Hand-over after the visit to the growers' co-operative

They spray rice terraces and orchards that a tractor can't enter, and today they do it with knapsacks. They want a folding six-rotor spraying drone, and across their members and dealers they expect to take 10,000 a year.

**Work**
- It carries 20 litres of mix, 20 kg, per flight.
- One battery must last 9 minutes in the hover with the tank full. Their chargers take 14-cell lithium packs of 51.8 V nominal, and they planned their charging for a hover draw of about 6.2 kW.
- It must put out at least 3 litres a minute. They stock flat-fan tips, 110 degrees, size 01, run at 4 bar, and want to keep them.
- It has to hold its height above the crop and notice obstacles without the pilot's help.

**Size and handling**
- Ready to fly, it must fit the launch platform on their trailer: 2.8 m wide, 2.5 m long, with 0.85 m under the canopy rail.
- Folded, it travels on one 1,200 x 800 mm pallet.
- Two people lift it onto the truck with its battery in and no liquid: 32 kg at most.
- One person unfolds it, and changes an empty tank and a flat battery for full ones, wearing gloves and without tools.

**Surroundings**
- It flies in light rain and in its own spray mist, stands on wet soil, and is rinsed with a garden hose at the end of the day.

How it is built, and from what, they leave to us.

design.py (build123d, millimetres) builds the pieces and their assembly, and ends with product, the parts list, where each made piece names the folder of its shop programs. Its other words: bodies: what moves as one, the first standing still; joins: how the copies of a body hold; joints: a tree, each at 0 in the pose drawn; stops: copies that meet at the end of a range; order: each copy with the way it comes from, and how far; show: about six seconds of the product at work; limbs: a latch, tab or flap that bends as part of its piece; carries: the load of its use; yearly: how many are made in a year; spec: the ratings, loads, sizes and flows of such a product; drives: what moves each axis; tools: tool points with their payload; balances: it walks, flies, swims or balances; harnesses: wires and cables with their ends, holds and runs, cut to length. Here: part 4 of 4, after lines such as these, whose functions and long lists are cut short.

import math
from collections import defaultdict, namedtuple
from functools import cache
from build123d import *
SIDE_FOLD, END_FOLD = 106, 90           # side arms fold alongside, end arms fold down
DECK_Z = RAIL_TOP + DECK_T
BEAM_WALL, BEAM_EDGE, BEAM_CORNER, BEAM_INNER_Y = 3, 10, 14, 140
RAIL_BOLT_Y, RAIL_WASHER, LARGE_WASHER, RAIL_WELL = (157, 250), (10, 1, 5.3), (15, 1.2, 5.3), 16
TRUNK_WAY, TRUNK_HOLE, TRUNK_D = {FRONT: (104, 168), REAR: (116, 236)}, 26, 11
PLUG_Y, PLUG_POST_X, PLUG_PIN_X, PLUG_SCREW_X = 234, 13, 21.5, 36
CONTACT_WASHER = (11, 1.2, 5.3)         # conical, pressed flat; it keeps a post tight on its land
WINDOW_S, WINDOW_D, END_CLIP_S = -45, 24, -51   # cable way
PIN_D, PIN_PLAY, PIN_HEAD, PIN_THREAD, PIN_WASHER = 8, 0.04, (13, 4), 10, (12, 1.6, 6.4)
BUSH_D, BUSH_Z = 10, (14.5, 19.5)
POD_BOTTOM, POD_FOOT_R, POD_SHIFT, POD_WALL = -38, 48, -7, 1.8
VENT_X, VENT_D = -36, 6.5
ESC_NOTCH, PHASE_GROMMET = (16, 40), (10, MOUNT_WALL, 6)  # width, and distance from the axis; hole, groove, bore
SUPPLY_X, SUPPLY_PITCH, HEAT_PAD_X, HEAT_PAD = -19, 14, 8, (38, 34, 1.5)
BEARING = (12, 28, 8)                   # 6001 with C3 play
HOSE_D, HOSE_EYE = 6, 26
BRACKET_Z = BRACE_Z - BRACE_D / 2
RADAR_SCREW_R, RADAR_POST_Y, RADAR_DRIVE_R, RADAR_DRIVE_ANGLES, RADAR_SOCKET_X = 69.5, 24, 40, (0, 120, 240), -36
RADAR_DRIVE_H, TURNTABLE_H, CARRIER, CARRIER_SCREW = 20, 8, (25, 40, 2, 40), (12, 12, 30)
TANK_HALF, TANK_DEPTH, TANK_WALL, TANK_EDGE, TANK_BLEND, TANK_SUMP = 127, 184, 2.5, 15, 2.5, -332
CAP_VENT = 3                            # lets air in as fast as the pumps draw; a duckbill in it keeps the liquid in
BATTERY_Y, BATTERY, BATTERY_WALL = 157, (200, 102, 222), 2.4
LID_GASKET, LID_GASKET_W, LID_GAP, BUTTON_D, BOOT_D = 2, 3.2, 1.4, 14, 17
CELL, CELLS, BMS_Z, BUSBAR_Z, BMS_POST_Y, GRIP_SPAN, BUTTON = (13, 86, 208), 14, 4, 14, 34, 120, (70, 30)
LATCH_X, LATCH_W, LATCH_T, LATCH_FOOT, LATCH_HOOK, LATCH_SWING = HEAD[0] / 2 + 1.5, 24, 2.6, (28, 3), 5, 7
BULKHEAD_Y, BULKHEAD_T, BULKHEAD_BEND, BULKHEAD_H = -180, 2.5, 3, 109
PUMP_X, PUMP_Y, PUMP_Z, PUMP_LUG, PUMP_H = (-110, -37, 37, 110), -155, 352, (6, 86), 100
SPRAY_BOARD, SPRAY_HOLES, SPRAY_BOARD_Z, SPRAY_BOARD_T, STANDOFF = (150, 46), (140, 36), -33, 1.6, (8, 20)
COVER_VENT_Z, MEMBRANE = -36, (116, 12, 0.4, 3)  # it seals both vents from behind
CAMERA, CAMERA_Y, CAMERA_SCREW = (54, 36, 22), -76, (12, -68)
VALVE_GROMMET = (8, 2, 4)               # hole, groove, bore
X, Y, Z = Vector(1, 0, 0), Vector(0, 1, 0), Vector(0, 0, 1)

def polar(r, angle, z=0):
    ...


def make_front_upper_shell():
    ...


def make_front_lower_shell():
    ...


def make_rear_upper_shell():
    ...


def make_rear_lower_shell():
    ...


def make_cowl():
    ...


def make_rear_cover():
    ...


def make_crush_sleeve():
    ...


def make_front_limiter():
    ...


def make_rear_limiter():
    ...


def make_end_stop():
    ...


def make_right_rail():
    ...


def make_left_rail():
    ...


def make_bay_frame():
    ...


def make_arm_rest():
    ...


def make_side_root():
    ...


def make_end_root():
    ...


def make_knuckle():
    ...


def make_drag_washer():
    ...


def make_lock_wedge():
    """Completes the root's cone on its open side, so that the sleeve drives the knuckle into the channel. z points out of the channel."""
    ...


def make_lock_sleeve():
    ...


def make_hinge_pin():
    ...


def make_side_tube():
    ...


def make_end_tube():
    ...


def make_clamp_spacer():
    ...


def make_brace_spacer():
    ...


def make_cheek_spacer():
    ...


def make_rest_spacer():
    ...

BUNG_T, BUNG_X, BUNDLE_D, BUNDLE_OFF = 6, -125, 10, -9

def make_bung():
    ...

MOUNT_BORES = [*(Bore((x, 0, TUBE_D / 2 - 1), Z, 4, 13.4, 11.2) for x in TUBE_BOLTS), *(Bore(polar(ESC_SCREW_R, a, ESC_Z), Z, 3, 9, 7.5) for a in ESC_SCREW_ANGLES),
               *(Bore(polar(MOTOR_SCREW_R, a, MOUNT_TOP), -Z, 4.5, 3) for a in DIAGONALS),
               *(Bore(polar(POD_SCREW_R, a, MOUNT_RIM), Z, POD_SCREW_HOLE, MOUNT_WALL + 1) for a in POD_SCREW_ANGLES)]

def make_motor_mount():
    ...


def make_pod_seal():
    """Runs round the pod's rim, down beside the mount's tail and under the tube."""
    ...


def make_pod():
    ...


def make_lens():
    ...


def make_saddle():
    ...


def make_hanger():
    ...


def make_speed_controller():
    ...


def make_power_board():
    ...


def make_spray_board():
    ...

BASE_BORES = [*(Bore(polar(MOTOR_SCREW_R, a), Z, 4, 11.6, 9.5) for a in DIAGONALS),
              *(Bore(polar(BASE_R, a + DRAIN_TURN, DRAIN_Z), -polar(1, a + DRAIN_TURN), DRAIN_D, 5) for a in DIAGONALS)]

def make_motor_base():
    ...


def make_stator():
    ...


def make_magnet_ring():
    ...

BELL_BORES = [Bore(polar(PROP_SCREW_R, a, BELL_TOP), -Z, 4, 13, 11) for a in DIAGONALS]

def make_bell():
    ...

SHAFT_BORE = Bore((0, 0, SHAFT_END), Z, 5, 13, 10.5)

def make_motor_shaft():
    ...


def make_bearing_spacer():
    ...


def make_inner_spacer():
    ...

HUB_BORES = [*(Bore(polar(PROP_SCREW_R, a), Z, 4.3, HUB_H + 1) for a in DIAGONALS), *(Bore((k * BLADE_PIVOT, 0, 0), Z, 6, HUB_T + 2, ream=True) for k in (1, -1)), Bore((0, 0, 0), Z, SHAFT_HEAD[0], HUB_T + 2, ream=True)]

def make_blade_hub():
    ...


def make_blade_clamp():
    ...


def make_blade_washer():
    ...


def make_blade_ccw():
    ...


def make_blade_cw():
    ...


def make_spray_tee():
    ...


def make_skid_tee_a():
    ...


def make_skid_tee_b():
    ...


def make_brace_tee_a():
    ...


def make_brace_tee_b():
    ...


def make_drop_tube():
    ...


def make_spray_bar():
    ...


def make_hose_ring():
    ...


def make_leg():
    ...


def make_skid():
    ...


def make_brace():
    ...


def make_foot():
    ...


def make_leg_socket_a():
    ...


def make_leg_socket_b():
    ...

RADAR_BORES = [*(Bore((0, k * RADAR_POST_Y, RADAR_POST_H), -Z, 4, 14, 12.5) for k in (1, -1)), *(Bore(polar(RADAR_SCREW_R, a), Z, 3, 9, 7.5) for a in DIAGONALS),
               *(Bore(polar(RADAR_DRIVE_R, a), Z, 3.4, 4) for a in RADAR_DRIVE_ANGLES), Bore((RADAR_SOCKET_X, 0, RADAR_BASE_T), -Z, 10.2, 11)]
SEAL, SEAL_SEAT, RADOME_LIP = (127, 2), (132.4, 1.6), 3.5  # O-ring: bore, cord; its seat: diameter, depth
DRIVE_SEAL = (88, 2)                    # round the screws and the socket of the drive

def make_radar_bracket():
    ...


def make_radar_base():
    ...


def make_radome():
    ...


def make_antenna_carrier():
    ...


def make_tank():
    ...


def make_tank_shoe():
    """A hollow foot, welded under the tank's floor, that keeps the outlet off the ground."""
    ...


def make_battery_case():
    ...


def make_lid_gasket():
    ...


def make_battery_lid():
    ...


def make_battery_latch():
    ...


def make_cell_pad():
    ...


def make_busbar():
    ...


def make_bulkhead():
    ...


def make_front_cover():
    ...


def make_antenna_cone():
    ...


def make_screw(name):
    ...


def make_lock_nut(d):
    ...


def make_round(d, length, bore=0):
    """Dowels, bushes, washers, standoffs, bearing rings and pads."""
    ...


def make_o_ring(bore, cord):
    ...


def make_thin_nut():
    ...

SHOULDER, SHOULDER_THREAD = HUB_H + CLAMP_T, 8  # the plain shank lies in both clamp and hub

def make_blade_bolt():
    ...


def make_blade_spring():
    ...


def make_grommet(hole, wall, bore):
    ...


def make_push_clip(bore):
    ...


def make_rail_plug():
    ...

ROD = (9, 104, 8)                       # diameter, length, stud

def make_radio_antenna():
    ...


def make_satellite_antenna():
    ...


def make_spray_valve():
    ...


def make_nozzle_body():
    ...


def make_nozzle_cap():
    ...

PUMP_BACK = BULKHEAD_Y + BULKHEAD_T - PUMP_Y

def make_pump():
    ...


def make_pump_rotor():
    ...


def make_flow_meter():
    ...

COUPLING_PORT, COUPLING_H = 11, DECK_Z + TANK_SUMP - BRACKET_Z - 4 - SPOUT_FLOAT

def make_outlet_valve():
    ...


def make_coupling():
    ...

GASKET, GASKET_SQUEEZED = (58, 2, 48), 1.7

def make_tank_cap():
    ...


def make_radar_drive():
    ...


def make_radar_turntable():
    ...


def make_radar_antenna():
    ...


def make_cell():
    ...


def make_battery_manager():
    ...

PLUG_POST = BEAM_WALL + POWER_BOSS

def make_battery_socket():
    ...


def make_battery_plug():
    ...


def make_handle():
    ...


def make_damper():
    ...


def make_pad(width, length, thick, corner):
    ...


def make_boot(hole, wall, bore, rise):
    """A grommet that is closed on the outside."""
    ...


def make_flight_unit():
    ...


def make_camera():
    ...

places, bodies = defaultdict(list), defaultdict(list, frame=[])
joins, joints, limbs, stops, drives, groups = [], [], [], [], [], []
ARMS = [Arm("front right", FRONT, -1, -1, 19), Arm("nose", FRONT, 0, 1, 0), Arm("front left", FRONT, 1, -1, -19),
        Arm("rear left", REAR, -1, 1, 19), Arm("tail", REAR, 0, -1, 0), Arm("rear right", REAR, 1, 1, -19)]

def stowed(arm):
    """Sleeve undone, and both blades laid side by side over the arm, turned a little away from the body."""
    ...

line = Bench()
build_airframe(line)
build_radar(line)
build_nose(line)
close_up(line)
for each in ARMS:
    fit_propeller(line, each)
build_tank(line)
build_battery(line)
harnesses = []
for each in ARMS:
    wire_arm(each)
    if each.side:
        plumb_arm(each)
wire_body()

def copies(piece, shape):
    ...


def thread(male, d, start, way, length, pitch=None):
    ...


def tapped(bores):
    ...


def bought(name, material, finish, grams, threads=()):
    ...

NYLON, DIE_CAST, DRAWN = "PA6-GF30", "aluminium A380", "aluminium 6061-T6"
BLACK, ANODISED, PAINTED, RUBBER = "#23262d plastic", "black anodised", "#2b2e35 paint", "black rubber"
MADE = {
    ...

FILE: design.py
    "Side tube": (DRAWN, ANODISED), "End tube": (DRAWN, ANODISED), "Bung": ("rubber EPDM", RUBBER),
    "Motor mount": (DIE_CAST, PAINTED, tapped(MOUNT_BORES)), "Pod": ("ASA", "#2b2e35 plastic"), "Red lens": ("PC", "#ff3a22 plastic"), "Saddle": (NYLON, BLACK), "Hanger": (NYLON, BLACK),
    "Speed controller": ("FR4", "green"), "Power board": ("FR4", "green"), "Spray board": ("FR4", "green"),
    "Motor base": (DIE_CAST, "aluminium", tapped(BASE_BORES)), "Bell": (DIE_CAST, "#4a4e56 paint", tapped(BELL_BORES)),
    "Motor shaft": ("stainless steel 420", "stainless steel", tapped([SHAFT_BORE])), "Bearing spacer": (DRAWN, "aluminium"),
    "Blade hub": (DIE_CAST, PAINTED, tapped(HUB_BORES)), "Blade clamp": (DRAWN, ANODISED), "Blade washer": ("PET", "white plastic"),
    "Blade CCW": (NYLON, "#33363c plastic"), "Blade CW": (NYLON, "#33363c plastic"),
    "Spray tee": (NYLON, BLACK), "Drop tube": (DRAWN, ANODISED), "Spray bar": (DRAWN, ANODISED), "Hose ring": ("rubber EPDM", RUBBER),
    "Leg": (DRAWN, ANODISED), "Skid": (DRAWN, ANODISED), "Brace": (DRAWN, ANODISED), "Foot": ("rubber EPDM", RUBBER),
    **{f"{piece} {hand}": (NYLON, BLACK) for piece in ("Skid tee", "Brace tee", "Leg socket") for hand in "AB"},
    "Radar bracket": (DRAWN, ANODISED), "Radar base": (DIE_CAST, PAINTED, tapped(RADAR_BORES)), "Radome": ("ASA", "#41464e plastic"), "Antenna carrier": (DRAWN, "aluminium"),
    "Tank": ("HDPE", "#e6bd52 plastic"), "Tank shoe": ("HDPE", BLACK),
    "Battery case": ("PC-ABS V0", "#3c3f45 plastic"), "Battery lid": ("PC-ABS V0", "#565a62 plastic"), "Busbar": ("copper", "tin"),
    "Battery latch": ("acetal (POM)", BLACK), "Cell pad": ("foam", "black foam"), "Inner spacer": (DRAWN, "aluminium"),
    "Clamp spacer": (DRAWN, "aluminium"), "Brace spacer": (DRAWN, "aluminium"), "Rest spacer": (DRAWN, "aluminium"),
    "Bulkhead": ("aluminium 5052-H32", ANODISED), "Cheek spacer": (DRAWN, "aluminium"), "Pod seal": ("rubber EPDM", RUBBER), "Lid gasket": ("foam", "black foam"),
}
# Screws that end in a tapped hole, and the antenna nuts, have a dry locking patch, which is not drawn
SCREWS = {f"Screw {name.split()[1]}": name for name in ("ISO4762 M3x8", "ISO7380 M4x10", "ISO7380 M4x16", "ISO7380 M4x25", "ISO7380 M4x30", "ISO7380 M4x35", "ISO4762 M4x50", "ISO4762 M4x65", "ISO7380 M5x10",
                                                      "ISO7380 M5x12", "ISO7380 M5x16", "ISO4762 M5x90", "ISO4762 M5x100", "TAPPING 2.9x9.5", "TAPPING 3.5x13", "TAPPING 4.2x13")}
MOTOR = "frameless brushless outrunner motor 100 x 15, 36 slots 42 poles, 75 rpm/V, 52 V 2400 W"
PUMP = "diaphragm pump with brushless motor and driver, 52 V 30 W, 1.5 L/min, 4 bar"
RADAR_DRIVE = "flat brushless motor with driver, angle sensor, bus terminator and contactless power and data link, 12 V 4 W"
NOZZLE = "nozzle holder with drip stop, bayonet cap and flat fan tip 110-01"
LUG_THREADS = [thread(False, 3, (k * PUMP_LUG[0], PUMP_BACK, PUMP_LUG[1]), Y, 8) for k in (1, -1)]
BOUGHT = {
    **{piece: {"bought": name, "finish": "blackened steel"} for piece, name in SCREWS.items()},
    **{f"Nut M{d}": {"bought": f"ISO10511 M{d}"} for d in (4, 5, 6)},
    **{f"Washer M{d}": {"bought": f"ISO7089 M{d}"} for d in (5, 6)},
    "Antenna nut": {"bought": "ISO4035 M6"}, "Dowel": {"bought": "ISO2338 4x40"},
    "Bearing outer ring": {"bought": "BEARING 6001"}, "Bearing inner ring": {"bought": "BEARING 6001"},
    "Board standoff": {"bought": "STANDOFF M3x8"}, "Cover standoff": {"bought": "STANDOFF M3x20"}, "Radar seal": {"bought": f"ORING {SEAL[0]}x{SEAL[1]}"},
    "Drive seal": {"bought": f"ORING {DRIVE_SEAL[0]}x{DRIVE_SEAL[1]}"},
    "Blade spring": bought("curved spring washer 6.4 x 18 x 0.7", "stainless spring steel 301", "stainless steel", 1) | {"flexible": True},
    "Shaft washer": bought("large washer ISO 7093 M5", "stainless steel 304", "stainless steel", 1.5),
    "Large washer M5": bought("large washer ISO 7093 M5, hardened and blackened", "steel C45", "blackened steel", 1.5),
    "Contact washer": bought("conical washer DIN 6796 M5", "spring steel", "zinc steel", 0.7),
    "Hinge bush": bought("wrapped PTFE-lined bush 8 x 10 x 5", "phosphor bronze", "bronze", 1.1),
    "Blade bolt": bought("low head shoulder screw 6 x 18, M5, class 12.9, zinc flake coated", "alloy steel 42CrMo4", "zinc steel", 7, [thread(True, 5, -Z * SHOULDER, -Z, SHOULDER_THREAD)]),
    "Stator": bought(MOTOR, "copper", "copper", 300), "Magnet ring": bought(MOTOR, "mild steel S235", "#4a4e56 paint", 140),
    "Thermal pad": bought("thermal gap pad 38 x 34 x 1.5, self-adhesive", "silicone", "grey rubber", 5),
    "Damper": bought("hollow damping ball 13 x 8, 0.6 N/mm", "silicone", "grey rubber", 0.7),
    "Phase grommet": bought("sealing grommet 10 for three leads of 3", "silicone", RUBBER, 0.4),  # its three holes are drawn as one
    "Trunk grommet": bought("slit rubber cable grommet 26 / 11", "rubber EPDM", RUBBER, 3.3),
    "Breather": bought("snap-in breather plug 6.5 with ePTFE membrane", "silicone", RUBBER, 0.3),
    "Vent membrane": bought("self-adhesive ePTFE vent membrane 116 x 12", "fabric", "black fabric", 0.4),
    "Button boot": bought("snap-in sealing boot for a push button 14", "silicone", RUBBER, 1.2),
    "Valve grommet": bought("rubber cable grommet 8 / 4", "rubber EPDM", RUBBER, 0.3),
    "Root grommet": bought("slit rubber cable grommet 24 / 10", "rubber EPDM", RUBBER, 5), "Lead grommet": bought("rubber cable grommet 10 / 4.5", "rubber EPDM", RUBBER, 0.5),
    "Cable clip": bought("fir-tree cable clip 10", "PA6", BLACK, 0.6) | {"flexible": True}, "Hose clip": bought("fir-tree hose clip 6", "PA6", BLACK, 0.4) | {"flexible": True},
    "Trunk clip": bought("fir-tree cable clip 11", "PA6", BLACK, 0.6) | {"flexible": True},
    "Rail plug": bought("finned tube end plug 50 x 20", "LDPE", BLACK, 2.6) | {"flexible": True},
    "Radio antenna": bought("2.4 / 5.8 GHz rod antenna with M6 stud and U.FL socket", "ABS", BLACK, 14, [thread(True, 6, Z * ROD[2], -Z, ROD[2])]),
    "Satellite antenna": bought("RTK helix antenna with coaxial lead", "ABS", "copper", 12),
    "Spray valve": bought("solenoid valve 12 V 3 W, normally shut, with tube clamp 22 and three hose fittings 6", "PP", BLACK, 42),
    "Nozzle body": bought(NOZZLE, "PP", BLACK, 14), "Nozzle cap": bought(NOZZLE, "acetal (POM)", "#c4553a plastic", 9),
    "Pump": bought(PUMP, "PP", BLACK, 240, LUG_THREADS), "Pump rotor": bought(PUMP, "stainless steel 420", "steel", 85),
    "Flow meter": bought("four-channel electromagnetic flow meter 12 V 1 W", "PP", BLACK, 210, LUG_THREADS),
    "Outlet valve": bought("spin-weld tank outlet with strainer and self-closing valve", "HDPE", BLACK, 22),
    "Coupling": bought("drop-in hose coupling 16 with FKM seal and empty-tank level switch", "PP", BLACK, 35),
    "Tank cap": bought(f"vented canister cap DIN 61 with one-way air inlet {CAP_VENT} mm", "PP", BLACK, 21),
    "Cap gasket": bought("flat cap gasket 58 x 48 x 2", "rubber FKM", RUBBER, 3),
    "Radar drive": bought(RADAR_DRIVE, DRAWN, ANODISED, 190, [thread(False, 3, polar(RADAR_DRIVE_R, a), -Z, 7) for a in RADAR_DRIVE_ANGLES]),
    "Radar turntable": bought(RADAR_DRIVE, DRAWN, "aluminium", 60, [thread(False, 3, (k * CARRIER_SCREW[0], CARRIER_SCREW[1], 0), Z, 7) for k in (1, -1)]),
    "Radar antenna": bought("24 GHz radar front end 8 W with a level and a downward array, fed through the turntable", DRAWN, "gold", 110, [thread(False, 3, (k * CARRIER_SCREW[0], 0, 8), -Y, 7.5) for k in (1, -1)]),
    "Cell": bought("lithium polymer pouch cell 3.7 V 25 Ah", DRAWN, "aluminium", 490),
    "Battery manager": bought("14S battery protection module 300 A with fuse, push switch, precharge, thermistor and CAN", "copper", "green plastic", 190,
                              [thread(False, 5, (k * PLUG_POST_X, BMS_POST_Y, BUSBAR_Z - BMS_Z), -Z, 9.5) for k in (1, -1)]),
    "Battery socket": bought("sealed blade socket, two floating poles 300 A 60 V and two data contacts", "PBT-GF30", BLACK, 70, [thread(False, 5, (k * PLUG_POST_X, 0, BUSBAR_Z), -Z, 10) for k in (1, -1)]),
    "Battery plug": bought("blade plug with guide pins and flange seal, two poles 300 A 60 V and two data contacts", "PBT-GF30", "#e0a020 plastic", 75, [thread(False, 5, (k * PLUG_POST_X, 0, -PLUG_POST), Z, 10) for k in (1, -1)]),
    "Handle": bought("bridge handle 120, M5", NYLON, BLACK, 48, [thread(False, 5, (k * GRIP_SPAN / 2, 0, 0), Z, 10) for k in (1, -1)]),
    "Flight unit": bought("sealed flight controller with two IMUs, barometers, compass, RTK receiver, radio and two CAN ports, 12 V 8 W", DRAWN, "aluminium", 120),
    "Camera": bought("sealed FPV camera with two lamps, 12 V 6 W", "ABS", "#15161a plastic", 60, [thread(False, 3, (k * CAMERA_SCREW[0], CAMERA_SCREW[1] - CAMERA_Y, 0), Z, 8) for k in (1, -1)]),
}
PIECES = {name: {"folder": name.lower().replace(" ", "_"), **dict(zip(("material", "finish", "threads"), facts))} for name, facts in MADE.items()}
PIECES |= {"Smoked lens": {**PIECES["Red lens"], "finish": "#50565c plastic"}, **BOUGHT}

if __name__ == "__main__":
    assembly = Compound(children=[
        *copies("Front upper shell", make_front_upper_shell()),  # Front upper shell
        *copies("Front lower shell", make_front_lower_shell()),  # Front lower shell
        *copies("Rear upper shell", make_rear_upper_shell()),  # Rear upper shell
        *copies("Rear lower shell", make_rear_lower_shell()),  # Rear lower shell
        *copies("Cowl", make_cowl()),  # Cowl
        *copies("Rear cover", make_rear_cover()),  # Rear cover
        *copies("Front cover", make_front_cover()),  # Front cover
        *copies("Antenna cone", make_antenna_cone()),  # Antenna cone
        *copies("Right rail", make_right_rail()),  # Right rail
        *copies("Left rail", make_left_rail()),  # Left rail
        *copies("Crush sleeve", make_crush_sleeve()),  # Crush sleeve
        *copies("Bay frame", make_bay_frame()),  # Bay frame
        *copies("Arm rest", make_arm_rest()),  # Arm rest
        *copies("Side root", make_side_root()),  # Side root
        *copies("End root", make_end_root()),  # End root
        *copies("Knuckle", make_knuckle()),  # Knuckle
        *copies("Lock sleeve", make_lock_sleeve()),  # Lock sleeve
        *copies("Hinge pin", make_hinge_pin()),  # Hinge pin
        *copies("Side tube", make_side_tube()),  # Side tube
        *copies("End tube", make_end_tube()),  # End tube
        *copies("Bung", make_bung()),  # Bung
        *copies("Motor mount", make_motor_mount()),  # Motor mount
        *copies("Pod", make_pod()),  # Pod
        *copies("Red lens", make_lens()),  # Red lens
        *copies("Saddle", make_saddle()),  # Saddle
        *copies("Hanger", make_hanger()),  # Hanger
        *copies("Speed controller", make_speed_controller()),  # Speed controller
        *copies("Power board", make_power_board()),  # Power board
        *copies("Spray board", make_spray_board()),  # Spray board
        *copies("Motor base", make_motor_base()),  # Motor base
        *copies("Bell", make_bell()),  # Bell
        *copies("Motor shaft", make_motor_shaft()),  # Motor shaft
        *copies("Bearing spacer", make_bearing_spacer()),  # Bearing spacer
        *copies("Blade hub", make_blade_hub()),  # Blade hub
        *copies("Blade clamp", make_blade_clamp()),  # Blade clamp
        *copies("Blade washer", make_blade_washer()),  # Blade washer
        *copies("Blade CCW", make_blade_ccw()),  # Blade CCW
        *copies("Blade CW", make_blade_cw()),  # Blade CW
        *copies("Spray tee", make_spray_tee()),  # Spray tee
        *copies("Drop tube", make_drop_tube()),  # Drop tube
        *copies("Spray bar", make_spray_bar()),  # Spray bar
        *copies("Hose ring", make_hose_ring()),  # Hose ring
        *copies("Leg", make_leg()),  # Leg
        *copies("Skid", make_skid()),  # Skid
        *copies("Brace", make_brace()),  # Brace
        *copies("Foot", make_foot()),  # Foot
        *copies("Skid tee A", make_skid_tee_a()),  # Skid tee A
        *copies("Skid tee B", make_skid_tee_b()),  # Skid tee B
        *copies("Brace tee A", make_brace_tee_a()),  # Brace tee A
        *copies("Brace tee B", make_brace_tee_b()),  # Brace tee B
        *copies("Leg socket A", make_leg_socket_a()),  # Leg socket A
        *copies("Leg socket B", make_leg_socket_b()),  # Leg socket B
        *copies("Radar bracket", make_radar_bracket()),  # Radar bracket
        *copies("Radar base", make_radar_base()),  # Radar base
        *copies("Radome", make_radome()),  # Radome
        *copies("Antenna carrier", make_antenna_carrier()),  # Antenna carrier
        *copies("Tank", make_tank()),  # Tank
        *copies("Tank shoe", make_tank_shoe()),  # Tank shoe
        *copies("Battery case", make_battery_case()),  # Battery case
        *copies("Battery lid", make_battery_lid()),  # Battery lid
        *copies("Busbar", make_busbar()),  # Busbar
        *copies("Battery latch", make_battery_latch()),  # Battery latch
        *copies("Cell pad", make_cell_pad()),  # Cell pad
        *copies("Inner spacer", make_inner_spacer()),  # Inner spacer
        *copies("Clamp spacer", make_clamp_spacer()),  # Clamp spacer
        *copies("Brace spacer", make_brace_spacer()),  # Brace spacer
        *copies("Rest spacer", make_rest_spacer()),  # Rest spacer
        *copies("Bulkhead", make_bulkhead()),  # Bulkhead
        *copies("Front limiter", make_front_limiter()),  # Front limiter
        *copies("Rear limiter", make_rear_limiter()),  # Rear limiter
        *copies("Cheek spacer", make_cheek_spacer()),  # Cheek spacer
        *copies("End stop", make_end_stop()),  # End stop
        *copies("Drag washer", make_drag_washer()),  # Drag washer
        *copies("Lock wedge", make_lock_wedge()),  # Lock wedge
        *copies("Pod seal", make_pod_seal()),  # Pod seal
        *copies("Lid gasket", make_lid_gasket()),  # Lid gasket
        *copies("Smoked lens", make_lens()),  # Smoked lens
        *copies("Screw M3x8", make_screw("ISO4762 M3x8")),  # Screw M3x8
        *copies("Screw M4x10", make_screw("ISO7380 M4x10")),  # Screw M4x10
        *copies("Screw M4x30", make_screw("ISO7380 M4x30")),  # Screw M4x30
        *copies("Screw M4x16", make_screw("ISO7380 M4x16")),  # Screw M4x16
        *copies("Screw M4x25", make_screw("ISO7380 M4x25")),  # Screw M4x25
        *copies("Screw M4x35", make_screw("ISO7380 M4x35")),  # Screw M4x35
        *copies("Screw M4x50", make_screw("ISO4762 M4x50")),  # Screw M4x50
        *copies("Screw M4x65", make_screw("ISO4762 M4x65")),  # Screw M4x65
        *copies("Screw M5x10", make_screw("ISO7380 M5x10")),  # Screw M5x10
        *copies("Screw M5x12", make_screw("ISO7380 M5x12")),  # Screw M5x12
        *copies("Screw M5x16", make_screw("ISO7380 M5x16")),  # Screw M5x16
        *copies("Screw M5x90", make_screw("ISO4762 M5x90")),  # Screw M5x90
        *copies("Screw M5x100", make_screw("ISO4762 M5x100")),  # Screw M5x100
        *copies("Screw 2.9x9.5", make_screw("TAPPING 2.9x9.5")),  # Screw 2.9x9.5
        *copies("Screw 3.5x13", make_screw("TAPPING 3.5x13")),  # Screw 3.5x13
        *copies("Screw 4.2x13", make_screw("TAPPING 4.2x13")),  # Screw 4.2x13
        *copies("Nut M4", make_lock_nut(4)),  # Nut M4
        *copies("Nut M5", make_lock_nut(5)),  # Nut M5
        *copies("Nut M6", make_lock_nut(6)),  # Nut M6
        *copies("Washer M5", make_round(*RAIL_WASHER)),  # Washer M5
        *copies("Washer M6", make_round(*PIN_WASHER)),  # Washer M6
        *copies("Antenna nut", make_thin_nut()),  # Antenna nut
        *copies("Dowel", make_round(4, 40)),  # Dowel
        *copies("Bearing outer ring", make_round(BEARING[1], BEARING[2], 17.7)),  # Bearing outer ring
        *copies("Bearing inner ring", make_round(17.1, BEARING[2], BEARING[0])),  # Bearing inner ring
        *copies("Board standoff", make_round(4.2, STANDOFF[0], 3)),  # Board standoff
        *copies("Cover standoff", make_round(4.2, STANDOFF[1], 3)),  # Cover standoff
        *copies("Radar seal", make_o_ring(*SEAL)),  # Radar seal
        *copies("Drive seal", make_o_ring(*DRIVE_SEAL)),  # Drive seal
        *copies("Blade spring", make_blade_spring()),  # Blade spring
        *copies("Shaft washer", make_round(*LARGE_WASHER)),  # Shaft washer
        *copies("Hinge bush", make_round(BUSH_D + 0.04, BUSH_Z[1] - BUSH_Z[0], PIN_D + 0.04)),  # Hinge bush
        *copies("Blade bolt", make_blade_bolt()),  # Blade bolt
        *copies("Stator", make_stator()),  # Stator
        *copies("Magnet ring", make_magnet_ring()),  # Magnet ring
        *copies("Thermal pad", make_pad(*HEAT_PAD, 5)),  # Thermal pad
        *copies("Large washer M5", make_round(*LARGE_WASHER)),  # Large washer M5
        *copies("Contact washer", make_round(*CONTACT_WASHER)),  # Contact washer
        *copies("Damper", make_damper()),  # Damper

        *copies("Vent membrane", make_pad(*MEMBRANE)),  # Vent membrane
        *copies("Breather", make_boot(VENT_D, POD_WALL, 3, 1)),  # Breather
        *copies("Button boot", make_boot(BOOT_D, BATTERY_WALL, BUTTON_D + 0.2, 1.5)),  # Button boot
        *copies("Phase grommet", make_grommet(*PHASE_GROMMET)),  # Phase grommet
        *copies("Trunk grommet", make_grommet(TRUNK_HOLE, BEAM_WALL, TRUNK_D)),  # Trunk grommet
        *copies("Trunk clip", make_push_clip(TRUNK_D)),  # Trunk clip
        *copies("Root grommet", make_grommet(WINDOW_D, 8, BUNDLE_D)),  # Root grommet
        *copies("Valve grommet", make_grommet(*VALVE_GROMMET)),  # Valve grommet
        *copies("Lead grommet", make_grommet(10, BULKHEAD_T, 4.5)),  # Lead grommet
        *copies("Cable clip", make_push_clip(BUNDLE_D)),  # Cable clip
        *copies("Hose clip", make_push_clip(HOSE_D)),  # Hose clip
        *copies("Rail plug", make_rail_plug()),  # Rail plug
        *copies("Radio antenna", make_radio_antenna()),  # Radio antenna
        *copies("Satellite antenna", make_satellite_antenna()),  # Satellite antenna
        *copies("Spray valve", make_spray_valve()),  # Spray valve
        *copies("Nozzle body", make_nozzle_body()),  # Nozzle body
        *copies("Nozzle cap", make_nozzle_cap()),  # Nozzle cap
        *copies("Pump", make_pump()),  # Pump
        *copies("Pump rotor", make_pump_rotor()),  # Pump rotor
        *copies("Flow meter", make_flow_meter()),  # Flow meter
        *copies("Outlet valve", make_outlet_valve()),  # Outlet valve
        *copies("Coupling", make_coupling()),  # Coupling
        *copies("Tank cap", make_tank_cap()),  # Tank cap
        *copies("Cap gasket", make_round(*GASKET)),  # Cap gasket
        *copies("Radar drive", make_radar_drive()),  # Radar drive
        *copies("Radar turntable", make_radar_turntable()),  # Radar turntable
        *copies("Radar antenna", make_radar_antenna()),  # Radar antenna
        *copies("Cell", make_cell()),  # Cell
        *copies("Battery manager", make_battery_manager()),  # Battery manager
        *copies("Battery socket", make_battery_socket()),  # Battery socket
        *copies("Battery plug", make_battery_plug()),  # Battery plug
        *copies("Handle", make_handle()),  # Handle
        *copies("Flight unit", make_flight_unit()),  # Flight unit
        *copies("Camera", make_camera()),  # Camera
    ])

RUNNING = {**{f"{arm.name} rotor": 1080 for arm in ARMS}, "radar": 720, **{f"pump {k}": 1440 for k in (1, 2, 3, 4)}}
STOWED = {name: value + 1080 * name.endswith("rotor") for arm in ARMS for name, value in stowed(arm).items()}
product = {
    "name": "Folding six-rotor crop sprayer, 20 L",
    "yearly": 10000,
    "pieces": PIECES,
    "bodies": bodies,
    "joins": joins,
    "joints": sorted(joints, key=lambda j: (j["on"] != "frame", "blade" in j["name"])),
    "limbs": limbs,
    "stops": stops,
    "drives": drives,
    "tools": [{"on": "Tank-1", "at": [0, 0, DECK_Z - 90], "payload_kg": 20}],
    "balances": True,
    "harnesses": harnesses,
    "order": groups + line.steps,
    "show": [{"move": RUNNING, "seconds": 3, "steady": True},
             {"move": {"battery latch": LATCH_SWING}, "seconds": 0.2},
             {"move": {**STOWED, "tank": 220, "battery": 140}, "seconds": 1},
             {"move": {"tank": 0, "battery": 0, "rear left fold": SIDE_FOLD, "rear right fold": SIDE_FOLD, "nose fold": END_FOLD, "tail fold": END_FOLD}, "seconds": 1.2},
             {"move": {"battery latch": 0, "front left fold": SIDE_FOLD, "front right fold": SIDE_FOLD}, "seconds": 1}],
    "carries": [{"on": ["Tank-1"], "newtons": 200}],
    "spec": {"size": [2509, 2213, 732], "grams": 28900, "volts": 51.8, "watts": 6400, "run_hours": 0.15,
             "flows": [{"of": "water", "bar": 0.05, "in": [0, 0, DECK_Z + TANK_SUMP - 2], "out": [0, -16, BRACKET_Z + COUPLING_PORT], "bore": 5}]},
}
